A university control laboratory needs one small quadcopter, with a domed cover over its electronics, for teaching and research. A computer flies it by radio. Students measure roll and pitch one axis at a time, and want as few motors as possible to take part in each. They will land it hard and drift into the walls of the flight room.

It must carry modules that the laboratory owns:
- an Uno R3 microcontroller board (68.6 × 53.3 mm) with a plug-in 2.4 GHz radio
- a flight stabiliser (33 × 55 × 20 mm), whose gain trimmers are adjusted between flights
- an ultrasonic ranger (46 × 21 mm) that must see the floor

Packs are changed between flights by hand, without tools. The laboratory's own prototype workshop builds the craft. It has one technician and no budget for production tooling.

| Need | Target or limit |
|---|---|
| Volume | 1 craft, once |
| Payload | 200 g test weight, under the centre |
| Flight per charge, with payload | 6 min |
| Mass without payload | 1.5 kg at most |
| Total thrust | at least 1.7 times the loaded weight |
| Width, either way | 900 mm at most, for the door |
| Flat wall, craft leaning up to 15° | touched before any blade |
| Flat drop on concrete | 300 mm, no damage to motors, frame or pack |
| Supply | 11.1 V three-cell lithium polymer, to suit the chargers |
| Isolation | one plug, at least 20 mm outside the rotor circles |
| Materials and bought parts, without the owned modules | €700 |

The designer's answer:

**What the limits ask of each rotor**

At the mass limit the loaded craft weighs 1.7 kg, or 16.7 N. A thrust of 1.7 times that is 28.4 N, so each rotor must give 7.1 N. I reckon with a craft of 1.2 kg, which may prove low, so hover with the payload takes 1.4 × 9.81 / 4 = 3.4 N per rotor. The frame is sized for 11 N at each hub, which is full throttle on a fresh pack.

**The four choices that fix the layout**

| Choice | Taken | Weighed against it | Why the other loses |
|---|---|---|---|
| Rotor layout | plus | X | X gives 1.4 times the moment for the same thrust change, but all four motors take part in each axis; in plus only two do |
| Propeller | 254 mm | 203 mm | ideal hover power rises with 1/diameter: 25% more |
| | | 305 mm | with the same gaps the craft grows to 924 mm, over the 900 mm limit |
| Frame | two 1 mm plates, 23 mm apart | one 2 mm plate | same sheet weight, several times the sag |
| Guard and landing gear | foam cross under the arms | a hoop round each propeller | four hoops of about 0.86 m each, and legs are still needed |

The motors stand 208 mm from the centre. Neighbouring hubs are 294 mm apart, which leaves 40 mm between the discs.

**Keeping blades off the wall**

The worst wall is one that faces the gap between two arms. The foam beams are 50 mm wide and reach 390 mm, so the wall touches two beam corners while the discs are still 19 mm away. The blades run up to 46 mm above the beams, so a 15° lean uses about 12 mm of that. The craft measures 780 mm each way.

The cross is two layers of 25 mm board. Its middle is a bay of 40 × 150 mm, open below, for the pack and payload. The shop's foam is seven times as dense as polystyrene foam, so a solid cross would cost too much mass. Cells remove about 2.1 of its 3.5 litres and leave 4 mm walls. The last 20 mm of each beam stays solid, to crush where it strikes first.

**Stiff arms from flat sheet**

The €700 aim and the lack of tooling rule out machined hubs and clamps. The frame is therefore flat laser-cut plates on 32 bought standoffs. A single 2 mm plate, about 60 mm wide on average, would sag 11 × 165³ / (3 × 70,000 × 40) = 5.9 mm. The pair gives about 0.8 mm in the two bays between standoff rows.

The weakest section is at the root of the far and near arms, where the upper plate is opened for wiring and 33 mm of its width remains beside 80 mm of the lower plate, which two strap slots cut there. Even if the plates bend separately, the stress is 6 × 11 × 165 / (113 × 1²) = 96 MPa. 5052-H32 yields at about 190 MPa.

**A motor seat above the blade frequency**

In hover two blades at 5,300 rpm pass 177 times a second. A motor on 1 mm sheet alone could rock near that rate. A 2 mm cross under each motor ties its screws to the four nearest standoffs. By estimate this puts the rocking at about 205 and 320 Hz, still to be tested. At 1.6 kg loaded the blades pass 177 × √(1.6 / 1.4) = 189 times a second, and a hard climb crosses 205, so if the motors shake there, their plates must be thicker.

**Direct drive: torque needed and given**

- Hover with the payload takes 0.065 N m per propeller, which leaves about a tenth for thrust lost on the beam below. The bought 2212 motor gives 0.10 N m rated.
- Its peak is 13.5 A × 9.55 mN m/A = 0.13 N m, at an estimated 7.5 N of thrust.
- There is no gearing. Thrust passes through the motor's own bearings into four M3 screws.
- Opposite rotors turn alike and neighbours turn against each other, which gives yaw. The clockwise rotors have left-hand spinner threads, so drag tightens them.

**Current, plugs and wires**

Hover draws 245 W / 11.1 V = 22 A. The microcontroller caps the throttle at 4 × 13.5 = 54 A. Without that cap the rotors could draw 80 A, so the pack (99 A) and plug (90 A) are chosen above it. The fuse must be 70 A, over the capped 54 A; the one of 100 A still in the model would let the plug carry 10 A more than its 90 A. Each motor has a 30 A speed controller between the plates.

The battery plug faces out between the near and left arms. Its grip lies 24 mm outside the discs and about 20 mm below them. The motor leads have an arch of slack so that they can be unplugged. No cable crosses a moving joint.

**Boards under the dome**

The stabiliser stands through the upper plate, 26 mm toward the right arm. With the dome off, a screwdriver reaches its trimmers through three holes in the deck, beside the microcontroller. The dome is plastic, so the radio works inside it. It snaps on a printed band.

**What each piece is made of**

| Piece | Material | Process | What the process asks |
|---|---|---|---|
| Lower and upper plate | aluminium 5052-H32, 1 mm | laser-cut | hand deburring; too large for the tumbler |
| Motor plates, 4 | aluminium 5052-H32, 2 mm | laser-cut, tumbled | flat outline |
| Beams, 6 | foam | routed from 25 mm board | round cell corners; worked from both faces |
| Corner braces, 4 | ABS, 1 mm | laser-cut, bent hot | a wide bend |
| Dome | PETG, 0.9 mm | vacuum-formed, trimmed, drilled | 3° draft on the skirt, rounded shoulder |
| Band | PETG | printed upright | solid walls |
| Deck | ABS, 3 mm | laser-cut | flat outline |
| Power board, shield | FR4, 1.6 mm | etched, soldered | heavy copper on the power board |
| Pads | foam, EPDM rubber | cut from sheet | none |

For one craft, a single raised form for the dome is the only shaped tool of any size.

**Building it and changing packs**

1. Standoffs, motor plates and motors go on the lower plate.
2. The three straps are threaded next, because the power board then covers some of their slots.
3. The electronics follow, then the upper plate, deck, boards and dome.
4. The foam cross is glued up separately and tied on with cord.
5. The pack goes in from below, then the propellers. The battery plug is last.

The standoffs stay on the lower plate when the upper one comes off. Holes of 25 mm through the foam let a key reach the motor screws.

**Check against the brief**

- **Volume:** met; nothing needs production tooling.
- **Payload, 200 g:** met for a dense weight up to 34 × 50 × 18 mm, under the middle strap. A bulky sensor does not fit.
- **Flight, 6 min:** missed. Even at 1.2 kg, 2.2 Ah / 22 A is 6 min only if the pack is emptied; keeping a fifth leaves 4.8 min. At the 1.4 kg that thrust allows, hover draws 22 × (1.6 / 1.4)^1.5 = 27 A, which needs 27 × 0.1 / 0.8 = 3.4 Ah; the pack and its bay must be sized anew.
- **Mass, 1.5 kg:** to be weighed. The sums here use 1.2 kg, but the listed parts with the dense foam come nearer 1.4 kg. To carry a larger pack, the beams must be of solid polystyrene foam, at 3.5 / (7 × 1.4) = 0.36 of the hollow ones' weight. The drop and wall tests have to prove them, and the scales that the craft then stays under 1.4 kg.
- **Thrust, 1.7 times:** 30 N / 13.7 N = 2.2 by estimate, to be tested. Each beam lies under a quarter of its disc (254 × 50 of 50,700 mm²) and will cost some thrust. A tenth less leaves 2.0, but only 1.6 at the mass limit, so the craft must stay under 27 / (1.7 × 9.81) − 0.2 = 1.4 kg.
- **Width, 900 mm:** met, 780 mm.
- **Wall at 15°:** met at first touch, with about 7 mm left at the worst heading. A fast hit that crushes the beam corners by more than that lets a blade strike, so this is to be tested. A post or a hand can still reach the blades between the beams. The rotors are therefore armed only with a net hung between people and the craft.
- **Drop, 300 mm:** to be tested, at (1.4 + 0.2) × 9.81 × 0.3 = 4.7 J. The thickest payload and its strap hang only 3.6 mm above the floor, so it may strike and push the pack against the plate. Unless the test rules that out, the payload must be thinner or the beams deeper.
- **Owned modules and pack change:** the modules fit, and the pack comes out by hand once its plug is pulled and three straps are opened. The ranger looks down about 15 mm beside the foam, so stray echoes are to be tested.
- **Supply, 11.1 V:** met. The pack is charged through leads of its own, which stay live when the battery plug is out.
- **Isolation, 20 mm:** met, 24 mm. The rotors must be stopped first, as a hand is wider than that.
- **Cost, €700:** not costed; the parts list must be priced before anything is ordered, and the net and the fireproof box for charging add to it. Flat plates, bought standoffs and stock motors serve it.

Two weak spots remain. The arms' first bending, estimated near 50 Hz, is passed at each spool-up; the shaking there must be measured before release, and the arms stiffened if it builds up. The pack has no protection chip, and the fuse opens only on a dead short, so packs are charged out of the craft in a fireproof box.

**Bare blades, small pack**

The larger pack, its bay, the polystyrene beams and the 70 A fuse are not in the model that follows, and they hold up its release.

design.py (build123d, millimetres) builds the pieces and their assembly, and ends with product, the parts list, where each made piece names the folder of its shop programs. Its other words: bodies: what moves as one, the first standing still; joins: how the copies of a body hold; joints: a tree, each at 0 in the pose drawn; cables: drawn only; order: each copy with the way it comes from, and how far; show: about six seconds of the product at work; in_place: wound, tied or threaded where it sits; yearly: how many are made in a year; spec: the ratings, loads, sizes and flows of such a product; drives: what moves each axis; tools: tool points with their payload; balances: it walks, flies, swims or balances. Part 1 of 2:

FILE: design.py
"""Research quadcopter in plus layout: two aluminium cross plates, four direct-drive rotors, an orange dome, a foam landing cross."""

import math

from build123d import *


# Foam cross: two layers of board
FOAM_T = 25
BEAM_W = 50
BEAM_REACH = 390  # the ends of the beams
BAY_W, BAY_FROM, BAY_TO, BAY_R = 40, -80, 70, 3.5  # battery bay, open below, with room for the leads and a finger at each end
LEAD_WAY_H = 10  # slots for the pack's leads, open below, so that they come out with it
NUT_POCKET_D, POCKET_H = 8, 8  # room for the nuts
RECESS_L = 52  # room for a motor plate
ACCESS_D = 25  # through both layers, for the motor screws and their key
FOAM_WALL, FOAM_WEB, CELL_R = 4, 8, 6  # the shop's foam is seven times as dense as polystyrene foam, so the beams are hollow
FOAM_END = 20  # the end of each beam is solid, to crush where it strikes first
CORD_GROOVE_W, CORD_GROOVE_H = 3, 1.8
BRACE_T, BRACE_R, BRACE_LEG, BRACE_H, BRACE_Z, BRACE_TIP_R = 1, 10, 70, 21, 13, 16

# Frame
PLATE_T = 1
PLATE_GAP = 23
LOWER_Z = 2 * FOAM_T
FLOOR_Z = LOWER_Z + PLATE_T
UPPER_Z = FLOOR_Z + PLATE_GAP
TOP_Z = UPPER_Z + PLATE_T
ARM_ANGLES = (0, 90, 180, 270)  # right, far, left, near
ARM_EDGE = [(43, 43), (83, 38), (94, 29), (173, 17.5), (184, 29), (236, 29)]  # along, across
EDGE_R = 4
MOTOR_REACH = 208
BOLT_ROWS = [(60, 34), (133, 15.5), (187, 23), (229, 23)]  # along, across
M3_CLEAR, M2_5_CLEAR = 3.4, 2.9
CLINCH_HOLE = 4.2  # for self-clinching M3 nuts and standoffs
WINDOW_W, WINDOW_R = 32, 2
SIGHT_D, SIGHT_Y = 5, -71
WELL_W, WELL_L, WELL_R = 54, 96, 8  # opening under the deck
STAB_PLAY = 1.5  # between the stabiliser and its opening
VENT_D, VENT_AT = 32, 76  # lightening holes of the lower plate
SPACER_AF, SPACER_STUD_L, SPACER_TAP_H = 5, 8, 8  # M3 male-female standoffs, which stay on the lower plate when the upper one comes off
# A cross under each motor takes its tilt straight to four spacers: the rotor rocks at 205 and 320 Hz, above the 165 to 180 Hz of the blades in hover.
MOTOR_PLATE_T, MOTOR_PLATE_ARM_W, MOTOR_PLATE_HUB_D = 2, 9, 29

# Motor, a 2212 outrunner; heights from the underside of its base. Standard face: M3 holes in a cross, 16 and 19 apart, and a 3.17 shaft
MOTOR_D = 27.7
MOUNT_SPANS = {45: 19, 135: 16}  # angle: distance between the two holes
RELIEF_D = 8
BASE_T, BASE_FOOT_D, BASE_BEVEL_H = 5, 25.5, 3
BASE_VENT_D, BASE_VENT_R = 5, 9
LEAD_SLOT_W, LEAD_SLOT_END, LEAD_SLOT_R = 8.8, 7, 2.5
TUBE_D, TUBE_BORE, TUBE_TOP = 12, 3.22, 23.3  # the bearings inside it are not drawn
STATOR_D, STATOR_HUB_D, STATOR_H, STATOR_Z = 22, 13, 12, 8.5
TEETH, TOOTH_W, SHOE_T, SLOT_MOUTH, END_TURN = 12, 1.8, 0.8, 1.2, 2.3
AIR_GAP, RING_BORE, RING_Z = 0.4, 26, 6
BELL_RIM_Z, BELL_TOP, BELL_TOP_D, BELL_ROOF = 23.5, 26, 23, 2.5
BOSS_D, BOSS_TOP = 10, 29.5
BELL_VENTS, BELL_VENT_R, BELL_VENT_W, BELL_VENT_ARC = 4, 8.4, 5, 28
SHAFT_D, SHAFT_L, SHAFT_Z = 3.17, 41, -1.8
CLIP_D, CLIP_T, END_FLOAT = 6, 0.6, 0.1
LEAD_IN = 0.3

# Propeller adapter. Standard face: 6 mm propeller seat with an M6 thread, left-handed on the clockwise rotors so that drag tightens it
# Taper (5.7 degrees) and thread greased, shaft degreased, spinner at 1.5 N m: the jaws hold 1.2 N m; with a dry taper on an oily shaft still 0.23, against 0.19 at full throttle.
COLLET_Z, COLLET_D, TAPER_H, COLLET_L = 30, 7.5, 7.5, 22
STUD_D, STUD_PITCH, THREAD_FROM = 6, 1, 13
COLLET_BORE, COLLET_BORE_H = SHAFT_D, 10
SLIT_W, SLIT_H = 0.5, 9
CONE_RISE, CONE_H, CONE_D, CONE_BORE = 1, 6.5, 11, 6.3
FLANGE_D, FLANGE_T = 13, 2
TAPER = (COLLET_D - STUD_D) / TAPER_H
CONE_MOUTH = COLLET_D - TAPER * CONE_RISE
SPINNER_D, SPINNER_SKIRT, OGIVE_R, NOSE_R = 13, 3, 18, 2.5
SPINNER_TAP_H, SPINNER_DRILL_D, SPINNER_DRILL_H = 8.6, 5, 10
TOMMY_D, TOMMY_Z = 3, 12
NOSE_Z = SPINNER_SKIRT + math.sqrt((OGIVE_R - NOSE_R) ** 2 - (OGIVE_R - SPINNER_D / 2) ** 2)
NOSE_X = NOSE_R * (OGIVE_R - SPINNER_D / 2) / (OGIVE_R - NOSE_R)
NOSE_BLEND = (NOSE_X, NOSE_Z + math.sqrt(NOSE_R**2 - NOSE_X**2))
SPINNER_H = NOSE_Z + NOSE_R

# Propeller, 10 x 4.5 inch, moulded. Each is tried on a balancing stand before it is fitted, and its heavy blade sanded to within 0.3 g mm.
PROP_PITCH, ROOT_ANGLE = 114, 23
HUB_D, HUB_H, HUB_BORE = 14, 7.5, 6.03
PROP_Z = COLLET_Z + CONE_RISE + CONE_H
BLADE = [  # radius, leading edge, trailing edge, thickness
    (4, 4.5, -4, 4.4), (15, 7, -4, 4.2), (27, 10, -5, 3.6), (42, 13, -8.5, 3.1), (58, 15, -11, 2.7),
    (74, 15.5, -11, 2.4), (90, 15, -9, 2.1), (106, 13, -6, 1.8), (119, 9.5, -3.5, 1.5), (127, 6, -1.5, 1.2)]
BLADE_EDGE_T = 0.3
CAMBER = 0.04
BLADE_ANGLES = (71, 17, 90, -13)

# Dome, band and deck
BAND_R, BAND_T, BAND_H = 58, 1.4, 26
LUG_X, LUG_Y, LUG_D, LUG_H, LUG_WEB = 38, 28, 9, 8, 4
PIPS, PIP_ROOT_D, PIP_TIP_D, PIP_H = 4, 4.2, 1.2, 1.4
USB_WAY_D, USB_NOTCH_W, USB_NOTCH_H = 20, 17, 9  # way through dome and band for a USB B plug of 16 x 12
DOME_T, DOME_R, DOME_RISE = 0.9, 54.5, 47
SKIRT_R, SKIRT_H, SKIRT_DRAFT, SHOULDER_R = 58.5, 7, 3, 1
CATCH_D, CATCH_Z = 3, 3.3
DOME_Z = TOP_Z + BAND_H - SKIRT_H
DECK_R, DECK_T = 53, 3  # the board stack rocks on it above 350 Hz; the rotors reach 150 turns a second
DECK_Z = TOP_Z + LUG_H
DECK_SLOT_Y, DECK_SLOT_L, DECK_SLOT_W = -42.5, 40, 6
TRIM_HOLE_D = 6  # for a screwdriver, over each gain trimmer

# Boards
BOARD_T = 1.6
POST_H = 4  # self-clinching standoffs under the power board
BOARD_SPACER_AF, BOARD_SPACER_H, BOARD_SPACER_STUD_L, BOARD_SPACER_TAP_H = 4.5, 6, 6, 4.5  # M2.5 male-female standoffs
POWER_Z = FLOOR_Z + POST_H
POWER_TOP = POWER_Z + BOARD_T
POWER_FROM, POWER_TO, POWER_HALF, POWER_R = -45, 54, 29, 3
INLET_ANGLE, INLET_AT = 225, 41.4  # the battery socket looks out between the near and left arms, where no blade passes
TONGUE_HALF, TONGUE_TO, TONGUE_POST = 20, 58.5, (54, 15.5)
POWER_POSTS = [(36, -22), (36, 22), (-38, 22)]
FEEDS = [(47, 21), (24.5, 4.5), (40, 4.5), (24.5, 4.5)]  # solder holes of each arm's speed controller: along, across
FEED_HOLE = 2.15
XT90_PITCH, XT90_HOLE, XT90_W, XT90_T, XT90_WALL = 10.9, 3.8, 20.8, 10, 1  # XT90
XT90_BACK, XT90_FRONT, XT90_IN, XT90_GRIP = 2.5, 24.6, 10, 17  # from the socket's pins; the plug's nose and grip
SENSE_AT = (14, -24)
PITCH, PIN_W, PIN_HOLE, STRIP_H, HEADER_H = 2.54, 0.64, 1, 2.5, 8.5
CONTACT_GRIP = 0.04  # sockets are tighter than their plugs by this much
UNO_W, UNO_L = 53.34, 68.58  # Uno R3 outline, holes and headers
UNO_HOLES = [(-24.13, 20.32), (-19.05, -31.75), (8.89, -31.75), (24.13, 19.05)]
USB_X, USB_H = 11.4, 11
UNO_ROWS = [(-24.13, -2.54, 8), (24.13, -20.32, 8), (-24.13, -22.86, 6), (24.13, 4.06, 10)]  # x, y, pins
STACK_X = -5  # the board stack stands clear of the gain trimmers
UNO_Z = DECK_Z + DECK_T + BOARD_SPACER_H
USB_Z = UNO_Z + BOARD_T + USB_H / 2
SHIELD_Z = UNO_Z + BOARD_T + HEADER_H + STRIP_H
SHIELD_TOP = SHIELD_Z + BOARD_T
SHIELD_FROM, SHIELD_TO, SHIELD_R = -39, 20, 2
RADIO_AT, RADIO_ROWS, RADIO_PITCH, RADIO_PINS, RADIO_PIN_W, RADIO_HOLE, SOCKET_H = (6, 5), 22, 2, 10, 0.5, 0.8, 4.3  # XBee socket
IMU_AT, IMU_W, IMU_L, IMU_PINS, IMU_ROW = (10, -20), 23, 18, 9, 7.5
SENSOR_PAD_L, SENSOR_PAD_Y = 8, -4  # bears the free edge of the inertial sensor
SOCKET_Y, XH_PITCH, XH_H = -34.5, 2.5, 7  # JST XH sockets of the shield
COMMAND_X, RANGE_X, VOLTS_X = 0, -15, 14
STAB_W, STAB_L, STAB_H, STAB_PAD_T = 33, 55, 20, 2
STAB_X, STAB_Z = 26, POWER_TOP + STAB_PAD_T  # it lies along the right arm
TRIMMERS, TRIMMER_PITCH = 3, 9
SERVO_XS, SERVO_H, SERVO_L, SERVO_IN = (-9, -3, 3, 9), 10, 14, 6
RANGER_REACH, RANGER_ANGLE, RANGER_W, RANGER_L = 82, 135, 21.3, 46
RANGER_HOLES, CAN_D, CAN_H, CAN_HALF = [(-8, -20.3), (8, 20.3)], 16, 12, 12.8  # Parallax PING
RANGER_Z = FLOOR_Z + BOARD_SPACER_H
GUSSET_EDGE = [(-52, 87), (-87, 52)]  # carries the ranger

# Supply and ties
BATTERY_W, BATTERY_L, BATTERY_H, BATTERY_PAD_T = 34, 105, 24, 2
BATTERY_Z = LOWER_Z - BATTERY_PAD_T - BATTERY_H
# Two straps hold the pack. The middle one takes the payload, up to 34 x 50 x 18, under the pack; empty, it is shut round the pack.
STRAP_W, STRAP_T, STRAP_YS = 16, 1.2, (-35, 0, 35)
SLOT_W, SLOT_PLAY = 3, 3.5  # for straps and tie, with rounded edges
PACK_LEAD_X, PACK_LEAD_Z, BALANCE_X, BALANCE_Z, BALANCE_R = 7, 10, 13.5, 5, 5  # where the leads leave the pack's end
ESC_AT, ESC_L, ESC_W, ESC_H, ESC_PAD_T = 129, 52, 24, 9, 1
ESC_TOP = FLOOR_Z + ESC_PAD_T + ESC_H
BULLET_L, BULLET_D, BULLET_PITCH, BULLET_PIN_D, BULLET_PIN_L = 18, 5, 5.6, 3.5, 8
FEED_BULLET_AT, FEED_RISE = 73, 8.4
MAIN_WIRE_D, FEED_WIRE_D, PHASE_WIRE_D, SIGNAL_WIRE_D = 4.2, 2.8, 2.3, 1.1  # 12, 16, 18 and 26 AWG
MAIN_BEND, PHASE_BEND = 13, 7
PAIR_Y, BALANCE_Y = -BATTERY_L / 2 - MAIN_BEND - MAIN_WIRE_D / 2, -BATTERY_L / 2 - BALANCE_R
LEAD_WAYS = [(-1, PAIR_Y, 2 * MAIN_WIRE_D), (1, PAIR_Y, 2 * MAIN_WIRE_D), (1, BALANCE_Y, 4 * SIGNAL_WIRE_D)]  # side, y, width
ESC_MID, ESC_IN, ESC_OUT = ESC_TOP - ESC_H / 2, ESC_AT - ESC_L / 2, ESC_AT + ESC_L / 2
ARCH_AT, ARCH_Z = ESC_OUT + BULLET_PIN_L + 2 * PHASE_BEND, ESC_MID + PHASE_BEND  # centre of the arch of slack in the motor leads
CORD_D, CORD_AT = 1.6, (118, 223)
TWIST_D, TWIST_AT = 1.4, (127, 172)
TIE_W, TIE_T, TIE_REACH, TIE_ANGLE = 4.8, 1.2, 62.4, -45
TIE_BACK = (BEAM_W / 2 + BRACE_R + BRACE_T) * math.sqrt(2) - BRACE_R - BRACE_T  # it passes behind the brace's bend
TEE_AT, TEE_ANGLE, TEE_W, TEE_H, TEE_L = (73, -118), -118, 14, 8, 8
BALANCE_AT, BALANCE_ANGLE, BALANCE_L, BALANCE_W, BALANCE_H = (81, -44), -15, 9, 12, 5.5

UP = (Align.CENTER, Align.CENTER, Align.MIN)
DOWN = (Align.CENTER, Align.CENTER, Align.MAX)


def turned(x, y, angle):
    c, s = math.cos(math.radians(angle)), math.sin(math.radians(angle))
    return (x * c - y * s, x * s + y * c)


def half_width(along):
    """Half the width of an arm, at that distance from the centre."""
    (x0, y0), (x1, y1) = next((a, b) for a, b in zip(ARM_EDGE, ARM_EDGE[1:]) if a[0] <= along <= b[0])
    return y0 + (y1 - y0) * (along - x0) / (x1 - x0)


def row(count, pitch):
    return [(k - (count - 1) / 2) * pitch for k in range(count)]


ARM_BOLTS = [(x, side * y) for x, y in BOLT_ROWS for side in (-1, 1)]
FRAME_BOLTS = [turned(x, y, a) for a in ARM_ANGLES for x, y in ARM_BOLTS]
MOTOR_CENTRES = [turned(MOTOR_REACH, 0, a) for a in ARM_ANGLES]
MOUNT_HOLES = [turned(side * span / 2, 0, a) for a, span in MOUNT_SPANS.items() for side in (-1, 1)]
MOTOR_SCREWS = [turned(MOTOR_REACH + x, y, a) for a in ARM_ANGLES for x, y in MOUNT_HOLES]
BASE_VENTS = [turned(BASE_VENT_R, 0, a) for a in (0, 90, 270)]
MOTOR_BOLTS = [(x - MOTOR_REACH, y) for x, y in ARM_BOLTS[4:]]
LUG_HOLES = [(x, y) for x in (-LUG_X, LUG_X) for y in (-LUG_Y, LUG_Y)]
UNO_BOLTS = [(STACK_X + x, y) for x, y in UNO_HOLES]
RANGER_BOLTS = [turned(RANGER_REACH + x, y, RANGER_ANGLE) for x, y in RANGER_HOLES]
POWER_HOLES = POWER_POSTS + [turned(TONGUE_POST[0], side * TONGUE_POST[1], INLET_ANGLE) for side in (-1, 1)]
FEED_PADS = [turned(along, side * across, a) for (along, across), a in zip(FEEDS, ARM_ANGLES) for side in (1, -1)]
INLET_PINS = [turned(INLET_AT, y, INLET_ANGLE) for y in row(2, XT90_PITCH)]  # plus, minus
LONG_POCKETS = [(x, y) for x, y in FRAME_BOLTS if abs(x) <= BEAM_W / 2]
SIDE_POCKETS = [(x, y) for x, y in FRAME_BOLTS if abs(y) <= BEAM_W / 2 < x]


# ---------------------------------------------------------------- frame

def cross_outline(gusset):
    arm = [(x, -y) for x, y in ARM_EDGE] + ARM_EDGE[:0:-1]
    with BuildSketch() as outline:
        Polygon(*[turned(x, y, a) for a in ARM_ANGLES for x, y in arm], align=None)
        if gusset:
            along, across = ARM_EDGE[1]
            Polygon((0, 0), (-across, along), *GUSSET_EDGE, (-along, across), align=None)
        fillet(outline.vertices(), EDGE_R)
    return outline.sketch


def make_upper_plate():
    with BuildPart() as plate:
        with BuildSketch():
            add(cross_outline(gusset=False))
            with Locations(*MOTOR_CENTRES):
                RectangleRounded(WINDOW_W, WINDOW_W, WINDOW_R, mode=Mode.SUBTRACT)
            RectangleRounded(WELL_W, WELL_L, WELL_R, mode=Mode.SUBTRACT)
            with Locations((STAB_X, 0)):
                RectangleRounded(STAB_L + 2 * STAB_PLAY, STAB_W + 2 * STAB_PLAY, EDGE_R, mode=Mode.SUBTRACT)
            with Locations(*FRAME_BOLTS):
                Circle(M3_CLEAR / 2, mode=Mode.SUBTRACT)
            with Locations(*LUG_HOLES):
                Circle(CLINCH_HOLE / 2, mode=Mode.SUBTRACT)
            with Locations((0, SIGHT_Y)):
                Circle(SIGHT_D / 2, mode=Mode.SUBTRACT)
        extrude(amount=PLATE_T)
    return plate.part


def make_lower_plate():
    with BuildPart() as plate:
        with BuildSketch():
            add(cross_outline(gusset=True))
            for holes, d in ((FRAME_BOLTS + MOTOR_SCREWS, M3_CLEAR), (POWER_HOLES, CLINCH_HOLE), (RANGER_BOLTS, M2_5_CLEAR), (MOTOR_CENTRES, RELIEF_D),
                             ([turned(VENT_AT, 0, a) for a in ARM_ANGLES], VENT_D),
                             ([turned(RANGER_REACH, side * CAN_HALF, RANGER_ANGLE) for side in (-1, 1)], CAN_D + 1)):
                with Locations(*holes):
                    Circle(d / 2, mode=Mode.SUBTRACT)
            with Locations(*[(x, y) for x in row(2, BATTERY_W + SLOT_W) for y in STRAP_YS]):
                SlotOverall(STRAP_W + SLOT_PLAY, SLOT_W, rotation=90, mode=Mode.SUBTRACT)
            with Locations(turned(TIE_BACK - SLOT_W / 2, 0, TIE_ANGLE)):
                SlotOverall(TIE_W + SLOT_PLAY, SLOT_W, rotation=TIE_ANGLE + 90, mode=Mode.SUBTRACT)
        extrude(amount=PLATE_T)
    return plate.part


def make_motor_plate():
    with BuildPart() as plate:
        with BuildSketch() as outline:
            Circle(MOTOR_PLATE_HUB_D / 2)
            for x, y in MOTOR_BOLTS[2:]:
                SlotCenterToCenter(2 * math.hypot(x, y), MOTOR_PLATE_ARM_W, rotation=math.degrees(math.atan2(y, x)))
            fillet(outline.vertices().sort_by_distance((0, 0))[:8], EDGE_R)
            with Locations(*MOTOR_BOLTS, *MOUNT_HOLES):
                Circle(M3_CLEAR / 2, mode=Mode.SUBTRACT)
            Circle(RELIEF_D / 2, mode=Mode.SUBTRACT)
        extrude(amount=MOTOR_PLATE_T)
    return plate.part


def sleeve(outside, bore, height):
    with BuildPart() as part:
        with BuildSketch():
            Circle(outside / 2)
            Circle(bore / 2, mode=Mode.SUBTRACT)
        extrude(amount=height)
    return part.part


def standoff(across, height, thread, stud, tapped):
    with BuildPart() as part:
        extrude(hex_socket(across, 0), amount=height)
        Cylinder(thread / 2, stud, align=DOWN)
        chamfer(part.edges().sort_by(Axis.Z)[0], LEAD_IN)
        with Locations((0, 0, height)):
            Hole(thread / 2, tapped)
    return part.part


def make_frame_spacer():
    return standoff(SPACER_AF, PLATE_GAP, 3, SPACER_STUD_L, SPACER_TAP_H)


def make_board_spacer():
    return standoff(BOARD_SPACER_AF, BOARD_SPACER_H, 2.5, BOARD_SPACER_STUD_L, BOARD_SPACER_TAP_H)


# ---------------------------------------------------------------- foam cross

def long_strip():
    with BuildSketch() as strip:
        Rectangle(BEAM_W, 2 * BEAM_REACH)
        with Locations((0, (BAY_FROM + BAY_TO) / 2)):
            RectangleRounded(BAY_W, BAY_TO - BAY_FROM, BAY_R, mode=Mode.SUBTRACT)
    return strip.sketch


def side_strip():
    with BuildSketch() as strip:
        with Locations((BEAM_W / 2, 0)):
            Rectangle(BEAM_REACH - BEAM_W / 2, BEAM_W, align=(Align.MIN, Align.CENTER))
    return strip.sketch


def cells(start, angle):
    """The hollows of one arm of the cross, as (centre, length, angle); a web stands in each cord."""
    ends = [start + FOAM_WALL, *[at + side * FOAM_WEB / 2 for at in CORD_AT for side in (-1, 1)], BEAM_REACH - FOAM_END]
    return [(turned((a + b) / 2, 0, angle), b - a, angle) for a, b in zip(ends[::2], ends[1::2])]


LONG_CELLS = cells(BAY_TO, 90) + cells(-BAY_FROM, 270)
SIDE_CELLS = cells(BEAM_W / 2, 0)
LONG_MOTORS, SIDE_MOTORS = MOTOR_CENTRES[1::2], MOTOR_CENTRES[:1]


def cored_beam(strip, rooms, motors, floor):
    with BuildPart() as beam:
        extrude(strip, amount=FOAM_T)
        with Locations(*motors):
            Hole(ACCESS_D / 2)
        with BuildSketch(Plane.XY.offset(floor)):
            for centre, length, angle in rooms:
                with Locations(centre):
                    RectangleRounded(length, BEAM_W - 2 * FOAM_WALL, CELL_R, rotation=angle)
        extrude(amount=FOAM_T - FOAM_WALL, mode=Mode.SUBTRACT)
    return beam.part


def upper_beam(strip, rooms, nuts, motors):
    with BuildPart() as beam:
        add(cored_beam(strip, rooms, motors, 0))
        with Locations(*[(x, y, FOAM_T) for x, y in nuts]):
            Hole(NUT_POCKET_D / 2, POCKET_H)
        with Locations(*[(x, y, FOAM_T) for x, y in motors]):
            Box(RECESS_L, RECESS_L, MOTOR_PLATE_T, align=DOWN, mode=Mode.SUBTRACT)
    return beam.part


def make_upper_long_beam():
    return upper_beam(long_strip(), LONG_CELLS, LONG_POCKETS, LONG_MOTORS)


def make_upper_side_beam():
    return upper_beam(side_strip(), SIDE_CELLS, SIDE_POCKETS, SIDE_MOTORS)


def make_lower_long_beam():
    with BuildPart() as beam:
        add(cored_beam(long_strip(), LONG_CELLS, LONG_MOTORS, FOAM_WALL))
        with Locations(*[(0, side * at) for at in CORD_AT for side in (-1, 1)]):
            Box(BEAM_W, CORD_GROOVE_W, CORD_GROOVE_H, align=UP, mode=Mode.SUBTRACT)
        for side, y, width in LEAD_WAYS:
            with Locations((side * BEAM_W / 2, y)):
                Box(BEAM_W, width, LEAD_WAY_H, align=UP, mode=Mode.SUBTRACT)
    return beam.part


def make_lower_side_beam():
    with BuildPart() as beam:
        add(cored_beam(side_strip(), SIDE_CELLS, SIDE_MOTORS, FOAM_WALL))
        with Locations(*[(at, 0) for at in CORD_AT]):
            Box(CORD_GROOVE_W, BEAM_W, CORD_GROOVE_H, align=UP, mode=Mode.SUBTRACT)
    return beam.part


def make_corner_brace():
    with BuildPart() as brace:
        with BuildSketch() as section:
            Polygon((0, 0), (BRACE_LEG, 0), (BRACE_LEG, BRACE_T), (BRACE_T, BRACE_T), (BRACE_T, BRACE_LEG), (0, BRACE_LEG), align=None)
            fillet(section.vertices().sort_by_distance((BRACE_T, BRACE_T))[0], BRACE_R)
            fillet(section.vertices().sort_by_distance((0, 0))[0], BRACE_R + BRACE_T)
        extrude(amount=BRACE_H)
        fillet(brace.edges().group_by(Axis.Z)[0].sort_by(SortBy.LENGTH)[:2], BRACE_TIP_R)
    return brace.part


# ---------------------------------------------------------------- motor

def make_motor_base():
    with BuildPart() as base:
        with BuildSketch(Plane.XZ):
            Polygon((TUBE_BORE / 2, 0), (BASE_FOOT_D / 2, 0), (MOTOR_D / 2, BASE_BEVEL_H), (MOTOR_D / 2, BASE_T), (TUBE_D / 2, BASE_T),
                    (TUBE_D / 2, TUBE_TOP), (TUBE_BORE / 2, TUBE_TOP), align=None)
        revolve(axis=Axis.Z)
        with BuildSketch():
            with Locations(*MOUNT_HOLES):
                Circle(3 / 2)
            with Locations(*BASE_VENTS):
                Circle(BASE_VENT_D / 2)
            with Locations((-LEAD_SLOT_END, 0)):
                RectangleRounded(MOTOR_D / 2, LEAD_SLOT_W, LEAD_SLOT_R, align=(Align.MAX, Align.CENTER))
        extrude(amount=BASE_T, mode=Mode.SUBTRACT)
        with BuildSketch(Plane.XY.offset(STATOR_Z)):
            Circle(STATOR_D / 2)
            Circle(STATOR_D / 2 - SHOE_T, mode=Mode.SUBTRACT)
            with PolarLocations(STATOR_D / 2, TEETH, 180 / TEETH):
                Rectangle(3 * SHOE_T, SLOT_MOUTH, mode=Mode.SUBTRACT)
            with PolarLocations(0, TEETH):
                Rectangle((STATOR_D - SHOE_T) / 2, TOOTH_W, align=(Align.MIN, Align.CENTER))
            Circle(STATOR_HUB_D / 2)
            Circle(TUBE_BORE / 2, mode=Mode.SUBTRACT)
        extrude(amount=STATOR_H)
    return base.part


def make_bell():
    shaft, magnets, roof, top = SHAFT_D / 2, STATOR_D / 2 + AIR_GAP, BELL_TOP - BELL_ROOF, SHAFT_Z + SHAFT_L
    with BuildPart() as bell:
        with BuildSketch(Plane.XZ):
            Polygon((0, SHAFT_Z), (shaft, SHAFT_Z), (shaft, roof), (magnets, roof), (magnets, STATOR_Z), (RING_BORE / 2, STATOR_Z),
                    (RING_BORE / 2, RING_Z), (MOTOR_D / 2, RING_Z), (MOTOR_D / 2, BELL_RIM_Z), (BELL_TOP_D / 2, BELL_TOP), (BOSS_D / 2, BELL_TOP),
                    (BOSS_D / 2, BOSS_TOP - LEAD_IN), (BOSS_D / 2 - LEAD_IN, BOSS_TOP), (shaft, BOSS_TOP), (shaft, top - LEAD_IN),
                    (shaft - LEAD_IN, top), (0, top), align=None)
        revolve(axis=Axis.Z)
        with Locations((0, 0, -END_FLOAT)):
            Cylinder(CLIP_D / 2, CLIP_T, align=DOWN)
        with BuildSketch(Plane.XY.offset(roof)):
            with PolarLocations(0, BELL_VENTS, 45):
                SlotArc(Edge.make_circle(BELL_VENT_R, start_angle=-BELL_VENT_ARC / 2, end_angle=BELL_VENT_ARC / 2), BELL_VENT_W)
        extrude(amount=BELL_ROOF, mode=Mode.SUBTRACT)
    return bell.part


def make_winding():
    inner, outer = STATOR_HUB_D / 2 + 0.3, STATOR_D / 2 - SHOE_T - 0.4
    width = lambda r: 2 * r * math.tan(math.pi / TEETH) - 0.3
    with BuildPart() as coil:
        for r in (inner, outer):
            with BuildSketch(Plane.YZ.offset(r)):
                with Locations((0, STATOR_H / 2)):
                    RectangleRounded(width(r), STATOR_H + 2 * END_TURN, 1.3)
        loft(ruled=True)
        Box(STATOR_D, TOOTH_W, STATOR_H, align=UP, mode=Mode.SUBTRACT)
    with BuildPart() as winding:
        with PolarLocations(0, TEETH):
            add(coil.part)
        with Locations((0, 0, -1.6)):
            add(sleeve(2 * inner + 1.6, 2 * inner - 0.6, 1))  # the links between the coils
    return winding.part


# ---------------------------------------------------------------- propeller and its adapter

def point_height(d):
    """Height of the cone that a 118 degree drill leaves."""
    return d / 2 / math.tan(math.radians(59))


def make_collet():
    bore, stud = COLLET_BORE / 2, STUD_D / 2
    with BuildPart() as collet:
        with BuildSketch(Plane.XZ):
            Polygon((bore + LEAD_IN, 0), (COLLET_D / 2, 0), (stud, TAPER_H), (stud, COLLET_L - 0.7), (stud - 0.7, COLLET_L), (0, COLLET_L),
                    (0, COLLET_BORE_H + point_height(COLLET_BORE)), (bore, COLLET_BORE_H), (bore, LEAD_IN), align=None)
        revolve(axis=Axis.Z)
        for angle in (0, 90):
            Box(2 * COLLET_D, SLIT_W, SLIT_H, rotation=(0, 0, angle), align=UP, mode=Mode.SUBTRACT)
    return collet.part


def make_drive_cone():
    with BuildPart() as cone:
        with BuildSketch(Plane.XZ):
            Polygon((CONE_MOUTH / 2, 0), (CONE_D / 2 - LEAD_IN, 0), (CONE_D / 2, LEAD_IN), (CONE_D / 2, CONE_H - FLANGE_T - 1),
                    (FLANGE_D / 2, CONE_H - FLANGE_T), (FLANGE_D / 2, CONE_H), (CONE_BORE / 2, CONE_H),
                    (CONE_BORE / 2, (CONE_MOUTH - CONE_BORE) / TAPER), align=None)
        revolve(axis=Axis.Z)
    return cone.part


def make_spinner():
    with BuildPart() as spinner:
        with BuildSketch(Plane.XZ):
            with BuildLine():
                Polyline((0, SPINNER_H), (0, SPINNER_DRILL_H + point_height(SPINNER_DRILL_D)), (SPINNER_DRILL_D / 2, SPINNER_DRILL_H),
                         (SPINNER_DRILL_D / 2, SPINNER_TAP_H), (STUD_D / 2, SPINNER_TAP_H), (STUD_D / 2, 0),
                         (SPINNER_D / 2, 0), (SPINNER_D / 2, SPINNER_SKIRT))
                RadiusArc((SPINNER_D / 2, SPINNER_SKIRT), NOSE_BLEND, -OGIVE_R)
                RadiusArc(NOSE_BLEND, (0, SPINNER_H), -NOSE_R)
            make_face()
        revolve(axis=Axis.Z)
        with Locations((0, 0, TOMMY_Z)):
            Cylinder(TOMMY_D / 2, SPINNER_D, rotation=(0, 90, 0), mode=Mode.SUBTRACT)
    return spinner.part


def blade_section(radius, lead, trail, thickness):
    """A cambered aerofoil on the helix of the pitch, with its leading edge toward +y."""
    angle = min(math.degrees(math.atan(PROP_PITCH / (2 * math.pi * radius))), ROOT_ANGLE)
    chord = (lead - trail) / math.cos(math.radians(angle))

    def skin(u, side):
        half = 2.6 * math.sqrt(u) * (1 - u) * (thickness - BLADE_EDGE_T * 0.6) / 2 + math.sqrt(u) * BLADE_EDGE_T / 2
        y, z = turned(chord * (0.5 - u), chord * CAMBER * (4 * u * (1 - u) - 0.7) + side * half, angle)
        return ((lead + trail) / 2 + y, HUB_H / 2 + z)

    stations = (1, 0.75, 0.5, 0.28, 0.12, 0.03)
    points = [skin(u, 1) for u in stations] + [skin(0, 0)] + [skin(u, -1) for u in stations[::-1]]
    with BuildSketch(Plane.YZ.offset(radius)) as section:
        with BuildLine():
            add(Edge.make_spline([Vector(p) for p in points], parameters=list(range(len(points)))))
            Line(points[-1], points[0])
        make_face()
    return section.sketch


def make_anticlockwise_propeller():
    with BuildPart() as blade:
        loft([blade_section(*station) for station in BLADE])
    with BuildPart() as propeller:
        Cylinder(HUB_D / 2, HUB_H, rotation=(0, 0, 90), align=UP)
        with PolarLocations(0, 2):
            add(blade.part)
        Hole(HUB_BORE / 2)
    return propeller.part


def make_clockwise_propeller():
    with BuildPart() as propeller:
        add(make_anticlockwise_propeller())
        mirror(about=Plane.XZ, mode=Mode.REPLACE)
    return propeller.part


# ---------------------------------------------------------------- dome

def dome_body(wall):
    """The room inside the dome (wall 0), or all that its outer skin encloses."""
    skirt, shoulder, sphere = SKIRT_R + wall, SKIRT_H + wall, (DOME_R**2 + DOME_RISE**2) / (2 * DOME_RISE)
    with BuildPart() as body:
        with BuildSketch(Plane.XZ) as profile:
            with Locations((0, SKIRT_H + DOME_RISE - sphere)):
                Circle(sphere + wall)
            Rectangle(skirt, 2 * DOME_RISE, align=(Align.MIN, Align.MIN), mode=Mode.INTERSECT)
            Polygon((0, 0), (skirt + SKIRT_H * math.tan(math.radians(SKIRT_DRAFT)), 0), (skirt, shoulder), (0, shoulder), align=None)
            fillet(profile.vertices().sort_by_distance((skirt, shoulder))[0], SHOULDER_R + wall)
            fillet(profile.vertices().sort_by_distance((DOME_R + wall, shoulder))[0], SHOULDER_R + DOME_T - wall)
        revolve(axis=Axis.Z)
    return body.part


def make_dome():
    with BuildPart() as dome:
        add(dome_body(DOME_T))
        add(dome_body(0), mode=Mode.SUBTRACT)
        with Locations((0, 0, CATCH_Z)), PolarLocations(SKIRT_R, PIPS, 45):
            Cylinder(CATCH_D / 2, 6, rotation=(0, 90, 0), mode=Mode.SUBTRACT)
        with Locations((STACK_X + USB_X, SKIRT_R, USB_Z - DOME_Z)):
            Cylinder(USB_WAY_D / 2, SKIRT_R / 2, rotation=(90, 0, 0), mode=Mode.SUBTRACT)
    return dome.part


def make_dome_band():
    with BuildPart() as band:
        add(sleeve(2 * BAND_R, 2 * (BAND_R - BAND_T), BAND_H))
        chamfer(band.edges().group_by(Axis.Z)[-1].sort_by(SortBy.RADIUS)[-1], 0.6)
        with BuildSketch():
            with Locations(*[Pos(x, y) * Rot(0, 0, math.degrees(math.atan2(y, x))) for x, y in LUG_HOLES]):
                Circle(LUG_D / 2)
                Rectangle(BAND_R - BAND_T / 2 - math.hypot(LUG_X, LUG_Y), LUG_WEB, align=(Align.MIN, Align.CENTER))
                Circle(M3_CLEAR / 2, mode=Mode.SUBTRACT)
        extrude(amount=LUG_H)
        with Locations((0, 0, BAND_H - SKIRT_H + CATCH_Z - 0.2)), PolarLocations(BAND_R - 0.1, PIPS, 45):
            Cone(PIP_ROOT_D / 2, PIP_TIP_D / 2, PIP_H + 0.1, rotation=(0, 90, 0), align=UP)
        with Locations((STACK_X + USB_X, BAND_R, BAND_H)):
            Box(USB_NOTCH_W, BAND_R / 2, USB_NOTCH_H, align=DOWN, mode=Mode.SUBTRACT)
    return band.part


def make_deck():
    with BuildPart() as deck:
        with BuildSketch():
            Circle(DECK_R)
            for holes, d in ((LUG_HOLES, M3_CLEAR), (UNO_BOLTS, M2_5_CLEAR), ([(STAB_X, y) for y in row(TRIMMERS, TRIMMER_PITCH)], TRIM_HOLE_D)):
                with Locations(*holes):
                    Circle(d / 2, mode=Mode.SUBTRACT)
            with Locations((STACK_X, DECK_SLOT_Y)):
                SlotOverall(DECK_SLOT_L, DECK_SLOT_W, mode=Mode.SUBTRACT)
        extrude(amount=DECK_T)
    return deck.part


# ---------------------------------------------------------------- boards and pads

def make_power_board():
    with BuildPart() as board:
        with BuildSketch() as outline:
            with Locations((POWER_FROM, 0)):
                Rectangle(POWER_TO - POWER_FROM, 2 * POWER_HALF, align=(Align.MIN, Align.CENTER))
            Rectangle(TONGUE_TO, 2 * TONGUE_HALF, rotation=INLET_ANGLE, align=(Align.MIN, Align.CENTER))
            fillet(outline.vertices(), POWER_R)
            for holes, d in ((POWER_HOLES, 3.2), (FEED_PADS, FEED_HOLE), (INLET_PINS, XT90_HOLE)):
                with Locations(*holes):
                    Circle(d / 2, mode=Mode.SUBTRACT)
        extrude(amount=BOARD_T)
    return board.part


def make_shield_board():
    with BuildPart() as board:
        with BuildSketch():
            with Locations((0, SHIELD_FROM)):
                RectangleRounded(UNO_W + 1, SHIELD_TO - SHIELD_FROM, SHIELD_R, align=(Align.CENTER, Align.MIN))
            with Locations(*[(x, y + dy) for x, y, pins in UNO_ROWS for dy in row(pins, PITCH)],
                           *[(IMU_AT[0] + dx, IMU_AT[1] + IMU_ROW) for dx in row(IMU_PINS, PITCH)]):
                Circle(PIN_HOLE / 2, mode=Mode.SUBTRACT)
            with Locations(RADIO_AT), GridLocations(RADIO_ROWS, RADIO_PITCH, 2, RADIO_PINS):
                Circle(RADIO_HOLE / 2, mode=Mode.SUBTRACT)
        extrude(amount=BOARD_T)
    return board.part


def pad(width, length, thickness, corner=2):
    with BuildPart() as part:
        with BuildSketch():
            RectangleRounded(width, length, corner)
        extrude(amount=thickness)
    return part.part


def make_stabiliser_pad():
    return pad(STAB_W - 3, STAB_L - 5, STAB_PAD_T)


def make_sensor_pad():
    return pad(IMU_W - 3, SENSOR_PAD_L, STRIP_H)


def make_controller_pad():
    return pad(ESC_L - 8, ESC_W - 4, ESC_PAD_T)


def make_battery_pad():
    return pad(BATTERY_W, BATTERY_L, BATTERY_PAD_T, BAY_R)


# ---------------------------------------------------------------- bought electrics

def make_microcontroller():
    with BuildPart() as uno:
        with BuildSketch():
            RectangleRounded(UNO_W, UNO_L, 1.5)
            with Locations(*UNO_HOLES):
                Circle(3.2 / 2, mode=Mode.SUBTRACT)
        extrude(amount=BOARD_T)
        for x, y, pins in UNO_ROWS:
            with BuildSketch(Plane.XY.offset(BOARD_T)):
                with Locations((x, y)):
                    Rectangle(PITCH, pins * PITCH)
                    with GridLocations(0, PITCH, 1, pins):
                        Rectangle(PIN_W - CONTACT_GRIP, PIN_W, mode=Mode.SUBTRACT)
            extrude(amount=HEADER_H)
        for x, y, w, l, h in ((USB_X, 32.5, 12, 16, USB_H), (-19, 29.8, 9, 13, 11), (-10.2, -12, 10, 35, 7.5), (-4, 14, 6, 6, 6)):  # USB, jack, processor, capacitor
            with Locations((x, y, BOARD_T)):
                Box(w, l, h, align=UP)
    return uno.part


def pin_strip(pins):
    with BuildPart() as strip:
        Box(PITCH, pins * PITCH, STRIP_H, align=DOWN)
        with Locations((0, 0, -STRIP_H - 6)), GridLocations(0, PITCH, 1, pins):
            Box(PIN_W, PIN_W, 6 + STRIP_H + 3, align=UP)
    return strip.part


def make_radio_socket():
    with BuildPart() as socket:
        Box(2.4, RADIO_PINS * RADIO_PITCH + 0.4, SOCKET_H, align=UP)
        with GridLocations(0, RADIO_PITCH, 1, RADIO_PINS):
            Box(RADIO_PIN_W, RADIO_PIN_W, 2.6, align=DOWN)
        with Locations((0, 0, SOCKET_H)), GridLocations(0, RADIO_PITCH, 1, RADIO_PINS):
            Box(RADIO_PIN_W - CONTACT_GRIP, RADIO_PIN_W, 3.5, align=DOWN, mode=Mode.SUBTRACT)
    return socket.part


def make_radio():
    with BuildPart() as radio:
        with GridLocations(RADIO_ROWS, 0, 2, 1):
            Box(2, RADIO_PINS * RADIO_PITCH, 1.5, align=UP)
        with GridLocations(RADIO_ROWS, RADIO_PITCH, 2, RADIO_PINS):
            Box(RADIO_PIN_W, RADIO_PIN_W, 3, align=DOWN)
        with BuildSketch(Plane.XY.offset(1.5)):
            Polygon((-12.2, -11), (12.2, -11), (12.2, 10.5), (6, 16.6), (-6, 16.6), (-12.2, 10.5), align=None)
        extrude(amount=0.8)
        with Locations((0, 0, 1.5)):
            Box(16, 19, 2, align=DOWN)  # screening can
        with Locations((-6, 9, 2.3)):
            Cylinder(0.7, 25, align=UP)  # wire aerial
    return radio.part


def make_inertial_sensor():
    with BuildPart() as sensor:
        with Locations((0, IMU_ROW)):
            Box(IMU_PINS * PITCH, PITCH, STRIP_H, align=UP)
            with Locations((0, 0, -3)), GridLocations(PITCH, 0, IMU_PINS, 1):
                Box(PIN_W, PIN_W, 8, align=UP)
        with Locations((0, 0, STRIP_H)):
            Box(IMU_W, IMU_L, BOARD_T, align=UP)
        with Locations((-5, -2, STRIP_H + BOARD_T), (5, -2, STRIP_H + BOARD_T)):
            Box(5, 5, 1.4, align=UP)  # gyroscope and accelerometer
    return sensor.part


def make_stabiliser():
    with BuildPart() as case:
        Box(STAB_W, STAB_L, STAB_H, align=UP)
        fillet(case.edges().filter_by(Axis.Z), 3)
        with Locations(*[(x, side * STAB_L / 2, SERVO_H) for side in (-1, 1) for x in SERVO_XS]):
            Box(PITCH - CONTACT_GRIP, 2 * SERVO_IN, 3 * PITCH, mode=Mode.SUBTRACT)
        with Locations(*[(x, 0, STAB_H) for x in row(TRIMMERS, TRIMMER_PITCH)]):
            Hole(2.5, 1.5)  # gain trimmers
    return case.part


def make_servo_plug():
    with BuildPart() as plug:
        Box(PITCH, SERVO_L, 3 * PITCH)
    return plug.part


def make_ranger():
    with BuildPart() as ranger:
        with BuildSketch():
            Rectangle(RANGER_W, RANGER_L)
            with Locations(*RANGER_HOLES):
                Circle(3.2 / 2, mode=Mode.SUBTRACT)
        extrude(amount=BOARD_T)
        with GridLocations(0, 2 * CAN_HALF, 1, 2):
            Cylinder(CAN_D / 2, CAN_H, align=DOWN)
        with Locations(*[(0, y, -CAN_H) for y in row(2, 2 * CAN_HALF)]):
            Hole(CAN_D / 2 - 1.5, 1)
        with Locations((-RANGER_W / 2 + 4, 0, BOARD_T)):
            Box(8, 10, 5, align=UP)  # three-pole socket with its plug
    return ranger.part


def make_speed_controller():
    with BuildPart() as controller:
        Box(ESC_L, ESC_W, ESC_H, align=UP)
        fillet(controller.edges().filter_by(Axis.X), 1.5)
        with BuildSketch(Plane.YZ.offset(ESC_L / 2)):
            with Locations(*[(y, ESC_H / 2) for y in row(3, BULLET_PITCH)]):
                Circle((BULLET_PIN_D - CONTACT_GRIP) / 2)  # sockets of the three phases
        extrude(amount=-BULLET_PIN_L, mode=Mode.SUBTRACT)
    return controller.part


def make_phase_plug():
    with BuildPart() as plug:
        for d, way in ((BULLET_D, 1), (BULLET_PIN_D, -1)):
            with BuildSketch(Plane.YZ):
                Circle(d / 2)
            extrude(amount=way * BULLET_PIN_L)
        ends = plug.edges().filter_by(GeomType.CIRCLE).sort_by(Axis.X)
        chamfer([ends[0], ends[-1]], 0.8)
    return plug.part


def make_bullet_connector():
    with BuildPart() as bullet:
        Cylinder(BULLET_D / 2, BULLET_L, rotation=(0, 90, 0))
        chamfer(bullet.edges().filter_by(GeomType.CIRCLE), 1)
        Cylinder(FEED_WIRE_D / 2, BULLET_L, rotation=(0, 90, 0), mode=Mode.SUBTRACT)
    return bullet.part


def make_battery():
    with BuildPart() as battery:
        Box(BATTERY_W, BATTERY_L, BATTERY_H, align=UP)
        fillet(battery.edges(), 2.5)
    return battery.part


def xt90_section(inset, x):
    with BuildSketch(Plane.YZ.offset(x)) as section:
        with Locations((0, XT90_T / 2)):
            Rectangle(XT90_W - 2 * inset, XT90_T - 2 * inset)
        chamfer(section.vertices().group_by(Axis.X)[-1], 2.5 - inset / 2)  # the key, at the minus pole
    return section.sketch


def make_battery_socket():
    with BuildPart() as socket:
        extrude(xt90_section(0, -XT90_BACK), amount=XT90_BACK + XT90_FRONT)
        extrude(xt90_section(XT90_WALL + CONTACT_GRIP / 2, XT90_FRONT), amount=-XT90_IN, mode=Mode.SUBTRACT)
        with GridLocations(0, XT90_PITCH, 1, 2):
            Cylinder(XT90_HOLE / 2 - 0.1, 3, align=DOWN)
    return socket.part


def make_battery_plug():
    with BuildPart() as plug:
        extrude(xt90_section(0, XT90_FRONT), amount=XT90_GRIP)
        extrude(xt90_section(XT90_WALL, XT90_FRONT), amount=-XT90_IN)
    return plug.part


def make_charging_plug():
    with BuildPart() as plug:
        Box(2 * TEE_L, TEE_W, TEE_H, align=(Align.MIN, Align.CENTER, Align.MIN))
        fillet(plug.edges().filter_by(Axis.X), 1.5)
        with BuildSketch(Plane.YZ.offset(2 * TEE_L)):
            with Locations((-3.2, TEE_H / 2)):
                Rectangle(1.2, 4)
            with Locations((2.6, TEE_H / 2)):
                Rectangle(4, 1.2)
        extrude(amount=-TEE_L, mode=Mode.SUBTRACT)
    return plug.part


def make_balance_plug():
    with BuildPart() as plug:
        Box(BALANCE_L, BALANCE_W, BALANCE_H - 1, align=(Align.MIN, Align.CENTER, Align.MIN))
        with Locations(*[(0, y) for y in row(2, 3 * XH_PITCH)]):
            Box(BALANCE_L, 1, BALANCE_H, align=(Align.MIN, Align.CENTER, Align.MIN))  # keys
    return plug.part


# ---------------------------------------------------------------- ties and fasteners

def tied_loop(corners, d, tails):
    """A cord round the corners (half width, height) of a section, with its knot and tails on the -y side."""
    off = d / 2
    low, high = corners[0][1], corners[-1][1]
    side = [(y + off, z + (off if z == high else -off if z == low else 0)) for y, z in corners]
    knot = Vector(0, -tails[0][0][0], tails[0][0][1])
    with BuildPart() as cord:
        with BuildLine(Plane.YZ) as path:
            FilletPolyline(*side, *[(-y, z) for y, z in side[::-1]], radius=0.75 * d, close=True)
        with BuildSketch(Plane((0, 0, side[0][1]), z_dir=(0, 1, 0))):
            Circle(d / 2)
        sweep(path=path.wire())
        with Locations(knot):
            Sphere(1.6 * d)
        for x, tail in zip(row(len(tails), 7), tails):
            with BuildLine() as way:
                ThreePointArc(*[(x * k / 2, -y, z) for k, (y, z) in enumerate(tail)])
            with BuildSketch(Plane(way.line @ 0, z_dir=way.line % 0)):
                Circle(0.45 * d)
            sweep(path=way.wire())
    return cord.part


def green_tails(y):
    return [[(y + 2.7, LOWER_Z - 0.5), (y + 3.9, LOWER_Z - 8), (y + 2.5, LOWER_Z - 17)]] * 2


def make_inner_cord():
    half = half_width(CORD_AT[0] - CORD_D / 2)
    return tied_loop([(BEAM_W / 2, CORD_GROOVE_H), (half, FLOOR_Z), (ESC_W / 2 - 0.8, ESC_TOP)], CORD_D, green_tails(half))


def make_outer_cord():
    half = half_width(CORD_AT[1])
    return tied_loop([(BEAM_W / 2, CORD_GROOVE_H), (half, LOWER_Z - 1), (half, FLOOR_Z)], CORD_D, green_tails(half))


def red_tail(y):
    return [[(y + 2.3, FLOOR_Z + 1), (BEAM_W / 2 + 5, LOWER_Z - 7), (BEAM_W / 2 + 2, LOWER_Z - 22)]]


def make_controller_tie():
    half = half_width(TWIST_AT[0] - TWIST_D)
    return tied_loop([(half, LOWER_Z), (half, FLOOR_Z + 1), (ESC_W / 2 - 0.7, ESC_TOP)], TWIST_D, red_tail(half))


def make_lead_tie():
    half = half_width(TWIST_AT[1] - TWIST_D / 2)
    top = ARCH_Z + math.sqrt((PHASE_BEND + PHASE_WIRE_D / 2) ** 2 - (ARCH_AT - TWIST_AT[1] - TWIST_D / 2) ** 2)
    return tied_loop([(half, LOWER_Z), (half, FLOOR_Z + 1), (BULLET_PITCH + PHASE_WIRE_D / 2, top)], TWIST_D, red_tail(half))


def make_corner_tie():
    """Hangs the foam crossing on the lower plate, by one of its braces."""
    loop = [(TIE_BACK, FLOOR_Z), (TIE_BACK, BRACE_Z), (TIE_BACK + BRACE_T + 0.4, BRACE_Z), (TIE_REACH, LOWER_Z), (TIE_REACH, FLOOR_Z)]
    with BuildPart() as tie:
        with BuildSketch(Plane.XZ):
            inside = Polygon(*loop, align=None)
            offset(amount=TIE_T)
            add(inside, mode=Mode.SUBTRACT)
            with Locations((TIE_REACH + 0.4, FLOOR_Z + TIE_T)):
                Rectangle(4.6, 5.5, align=(Align.MIN, Align.MAX))  # head
            with Locations((TIE_REACH + 3, FLOOR_Z)):
                Rectangle(TIE_T, FOAM_T + 1, align=(Align.MIN, Align.MAX))  # tail
        extrude(amount=TIE_W / 2, both=True)
    return tie.part


def make_strap():
    """Through two slots of the lower plate and round the pack, with its ends lapped underneath."""
    with BuildPart() as strap:
        with BuildSketch(Plane.XZ) as band:
            with Locations((0, FLOOR_Z + STRAP_T)):
                Rectangle(BATTERY_W + 2 * STRAP_T, FLOOR_Z - BATTERY_Z + 3 * STRAP_T, align=(Align.CENTER, Align.MAX))
            fillet(band.vertices(), STRAP_T)
            with Locations((0, FLOOR_Z)):
                Rectangle(BATTERY_W, FLOOR_Z - BATTERY_Z, align=(Align.CENTER, Align.MAX), mode=Mode.SUBTRACT)
        extrude(amount=STRAP_W / 2, both=True)
    return strap.part


def screw(length, head):
    with BuildPart() as part:
        with BuildSketch(Plane.XZ):
            Polygon((0, -length), (1.15, -length), (1.5, 0.36 - length), (1.5, 0), *head, (0, head[-1][1]), align=None)
        revolve(axis=Axis.Z)
    return part.part


def pan_screw(length):
    with BuildPart() as part:
        add(screw(length, [(2.8, 0), (2.8, 1.1), (2.4, 1.9), (1.6, 2.4)]))
        with Locations((0, 0, 2.4)):
            for angle in (0, 90):
                Box(3, 0.7, 1.4, rotation=(0, 0, angle), align=DOWN, mode=Mode.SUBTRACT)
    return part.part


def hex_socket(across, z):
    with BuildSketch(Plane.XY.offset(z)) as socket:
        RegularPolygon(across / 2, 6, major_radius=False)
    return socket.sketch

def make_motor_screw():
    with BuildPart() as part:
        add(screw(8, [(2.85, 0), (2.85, 0.25), (2.6, 0.66), (1.3, 1.65)]))
        extrude(hex_socket(2, 1.65), amount=-1.1, mode=Mode.SUBTRACT)
    return part.part


def make_module_screw():
    with BuildPart() as part:
        Cylinder(4.5 / 2, 2.5, align=UP)
        Cylinder(2.5 / 2, 5, align=DOWN)
        ends = part.edges().sort_by(Axis.Z)
        chamfer([ends[0], ends[-1]], 0.25)
        extrude(hex_socket(2, 2.5), amount=-1.3, mode=Mode.SUBTRACT)
    return part.part


def lock_nut(thread, across, body, height):
    with BuildPart() as nut:
        extrude(hex_socket(across, 0), amount=body)
        with Locations((0, 0, body)):
            Cone(0.47 * across, 0.4 * across, height - body, align=UP)
        Hole(thread / 2)
    return nut.part


def make_clinch_nut():
    with BuildPart() as nut:
        Cylinder(6.3 / 2, 1.5, align=UP)
        Cylinder(CLINCH_HOLE / 2, 0.9, align=DOWN)
        Hole(3 / 2)
    return nut.part


def make_clinch_standoff():
    return sleeve(CLINCH_HOLE, 3, PLATE_T + POST_H)


# ---------------------------------------------------------------- places

ARMS = [Rot(0, 0, a) for a in ARM_ANGLES]
MOTORS = [arm * Pos(MOTOR_REACH, 0, FLOOR_Z) for arm in ARMS]
ROTORS = [motor * Rot(0, 0, blade - a) for motor, blade, a in zip(MOTORS, BLADE_ANGLES, ARM_ANGLES)]
KNOT_SIDES = (0, 0, 180, 180)
FLIP = Rot(180, 0, 0)
MODULE_POSTS = [(x, y, DECK_Z + DECK_T, DECK_T) for x, y in UNO_BOLTS] + [(x, y, FLOOR_Z, PLATE_T) for x, y in RANGER_BOLTS]  # x, y, z, sheet
NUT_ZS = [LOWER_Z - MOTOR_PLATE_T * ((x - MOTOR_REACH, y) in MOTOR_BOLTS) for x, y in ARM_BOLTS]
INLET = Rot(0, 0, INLET_ANGLE) * Pos(INLET_AT, 0, POWER_TOP)
STABILISER = Pos(STAB_X, 0, STAB_Z) * Rot(0, 0, -90)
SHIELD = Pos(STACK_X, 0, SHIELD_Z)

if __name__ == "__main__":
    spacer, post, motor_plate, motor_screw = make_frame_spacer(), make_board_spacer(), make_motor_plate(), make_motor_screw()
    short_screw, deck_screw, module_screw = pan_screw(6), pan_screw(16), make_module_screw()
    nut, module_nut, clinch_nut, clinch_standoff = lock_nut(3, 5.5, 2.4, 4), lock_nut(2.5, 5, 2, 2.75), make_clinch_nut(), make_clinch_standoff()
    upper_side, lower_side, brace = make_upper_side_beam(), make_lower_side_beam(), make_corner_brace()
    base, winding, bell = make_motor_base(), make_winding(), make_bell()
    collet, cone, spinner = make_collet(), make_drive_cone(), make_spinner()
    anticlockwise, clockwise = make_anticlockwise_propeller(), make_clockwise_propeller()
    controller, controller_pad, bullet, phase_plug = make_speed_controller(), make_controller_pad(), make_bullet_connector(), make_phase_plug()
    servo_plug, radio_socket, eight_pins = make_servo_plug(), make_radio_socket(), pin_strip(8)
    inner_cord, outer_cord, strap = make_inner_cord(), make_outer_cord(), make_strap()
    assembly = Compound(children=[
        Pos(0, 0, LOWER_Z) * make_lower_plate(),  # Lower plate-1
        Pos(0, 0, UPPER_Z) * make_upper_plate(),  # Upper plate-1
        *[motor * Pos(0, 0, -PLATE_T - MOTOR_PLATE_T) * motor_plate for motor in MOTORS],  # Motor plate
        *[arm * Pos(x, y, FLOOR_Z) * spacer for arm in ARMS for x, y in ARM_BOLTS],  # Frame spacer
        *[Pos(x, y, TOP_Z) * short_screw for x, y in FRAME_BOLTS],  # Frame bolt
        *[arm * Pos(x, y, z) * FLIP * nut for arm in ARMS for (x, y), z in zip(ARM_BOLTS, NUT_ZS)],  # Lock nut
        *[Pos(x, y, UPPER_Z) * FLIP * clinch_nut for x, y in LUG_HOLES],  # Clinch nut
        *[Pos(x, y, LOWER_Z) * clinch_standoff for x, y in POWER_HOLES],  # Clinch standoff
        Pos(0, 0, 0) * make_lower_long_beam(),  # Lower long beam-1
        Pos(0, 0, FOAM_T) * make_upper_long_beam(),  # Upper long beam-1
        *[arm * lower_side for arm in ARMS[::2]],  # Lower side beam
        *[arm * Pos(0, 0, FOAM_T) * upper_side for arm in ARMS[::2]],  # Upper side beam
        *[arm * Pos(BEAM_W / 2, BEAM_W / 2, BRACE_Z) * brace for arm in ARMS],  # Corner brace
        *[arm * Pos(CORD_AT[0], 0) * Rot(0, 0, side) * inner_cord for arm, side in zip(ARMS, KNOT_SIDES)],  # Inner cord
        *[arm * Pos(CORD_AT[1], 0) * Rot(0, 0, side) * outer_cord for arm, side in zip(ARMS, KNOT_SIDES)],  # Outer cord
        Pos(-TWIST_AT[0], 0) * make_controller_tie(),  # Controller tie-1
        Pos(-TWIST_AT[1], 0) * make_lead_tie(),  # Lead tie-1
        *[motor * base for motor in MOTORS],  # Motor base
        *[Pos(x, y, LOWER_Z - MOTOR_PLATE_T) * FLIP * motor_screw for x, y in MOTOR_SCREWS],  # Motor screw
        *[motor * Pos(0, 0, STATOR_Z) * winding for motor in MOTORS],  # Winding
        *[rotor * bell for rotor in ROTORS],  # Bell
        *[rotor * Pos(0, 0, COLLET_Z) * collet for rotor in ROTORS[::2]],  # Right-hand collet
        *[rotor * Pos(0, 0, COLLET_Z) * collet for rotor in ROTORS[1::2]],  # Left-hand collet
        *[rotor * Pos(0, 0, COLLET_Z + CONE_RISE) * cone for rotor in ROTORS],  # Drive cone
        *[rotor * Pos(0, 0, PROP_Z) * anticlockwise for rotor in ROTORS[::2]],  # Anticlockwise propeller
        *[rotor * Pos(0, 0, PROP_Z) * clockwise for rotor in ROTORS[1::2]],  # Clockwise propeller
        *[rotor * Pos(0, 0, PROP_Z + HUB_H) * spinner for rotor in ROTORS[::2]],  # Silver spinner
        ROTORS[1] * Pos(0, 0, PROP_Z + HUB_H) * spinner,  # Green spinner-1
        ROTORS[3] * Pos(0, 0, PROP_Z + HUB_H) * spinner,  # Red spinner-1
        *[arm * Pos(ESC_AT, 0, FLOOR_Z) * controller_pad for arm in ARMS],  # Controller pad
        *[arm * Pos(ESC_AT, 0, FLOOR_Z + ESC_PAD_T) * controller for arm in ARMS],  # Speed controller
        *[arm * Pos(ESC_OUT, y, ESC_MID) * phase_plug for arm in ARMS for y in row(3, BULLET_PITCH)],  # Phase plug
        *[arm * Pos(FEED_BULLET_AT, y, POWER_TOP + FEED_RISE) * bullet for arm, (along, across) in zip(ARMS, FEEDS) for y in (-across, across)],  # Bullet connector
        *[Pos(x, y, z) * post for x, y, z, sheet in MODULE_POSTS],  # Board spacer
        *[Pos(x, y, z - sheet) * FLIP * module_nut for x, y, z, sheet in MODULE_POSTS],  # Module nut
        *[Pos(x, y, z + BOARD_SPACER_H + BOARD_T) * module_screw for x, y, z, sheet in MODULE_POSTS],  # Module screw
        *[Pos(x, y, POWER_TOP) * short_screw for x, y in POWER_HOLES],  # Board screw
        Pos(0, 0, POWER_Z) * make_power_board(),  # Power board-1
        INLET * make_battery_socket(),  # Battery socket-1
        INLET * make_battery_plug(),  # Battery plug-1
        STABILISER * Pos(0, 0, -STAB_PAD_T) * make_stabiliser_pad(),  # Stabiliser pad-1
        STABILISER * make_stabiliser(),  # Stabiliser-1
        *[STABILISER * Pos(x, side * (STAB_L / 2 - SERVO_IN + SERVO_L / 2), SERVO_H) * servo_plug for side in (-1, 1) for x in SERVO_XS],  # Servo plug
        Rot(0, 0, RANGER_ANGLE) * Pos(RANGER_REACH, 0, RANGER_Z) * make_ranger(),  # Ranger-1
        Pos(0, 0, LOWER_Z - BATTERY_PAD_T) * make_battery_pad(),  # Battery pad-1
        Pos(0, 0, BATTERY_Z) * make_battery(),  # Battery-1
        *[Pos(0, y) * strap for y in STRAP_YS[::2]],  # Battery strap
        Pos(0, STRAP_YS[1]) * strap,  # Payload strap-1
        Rot(0, 0, TIE_ANGLE) * make_corner_tie(),  # Corner tie-1
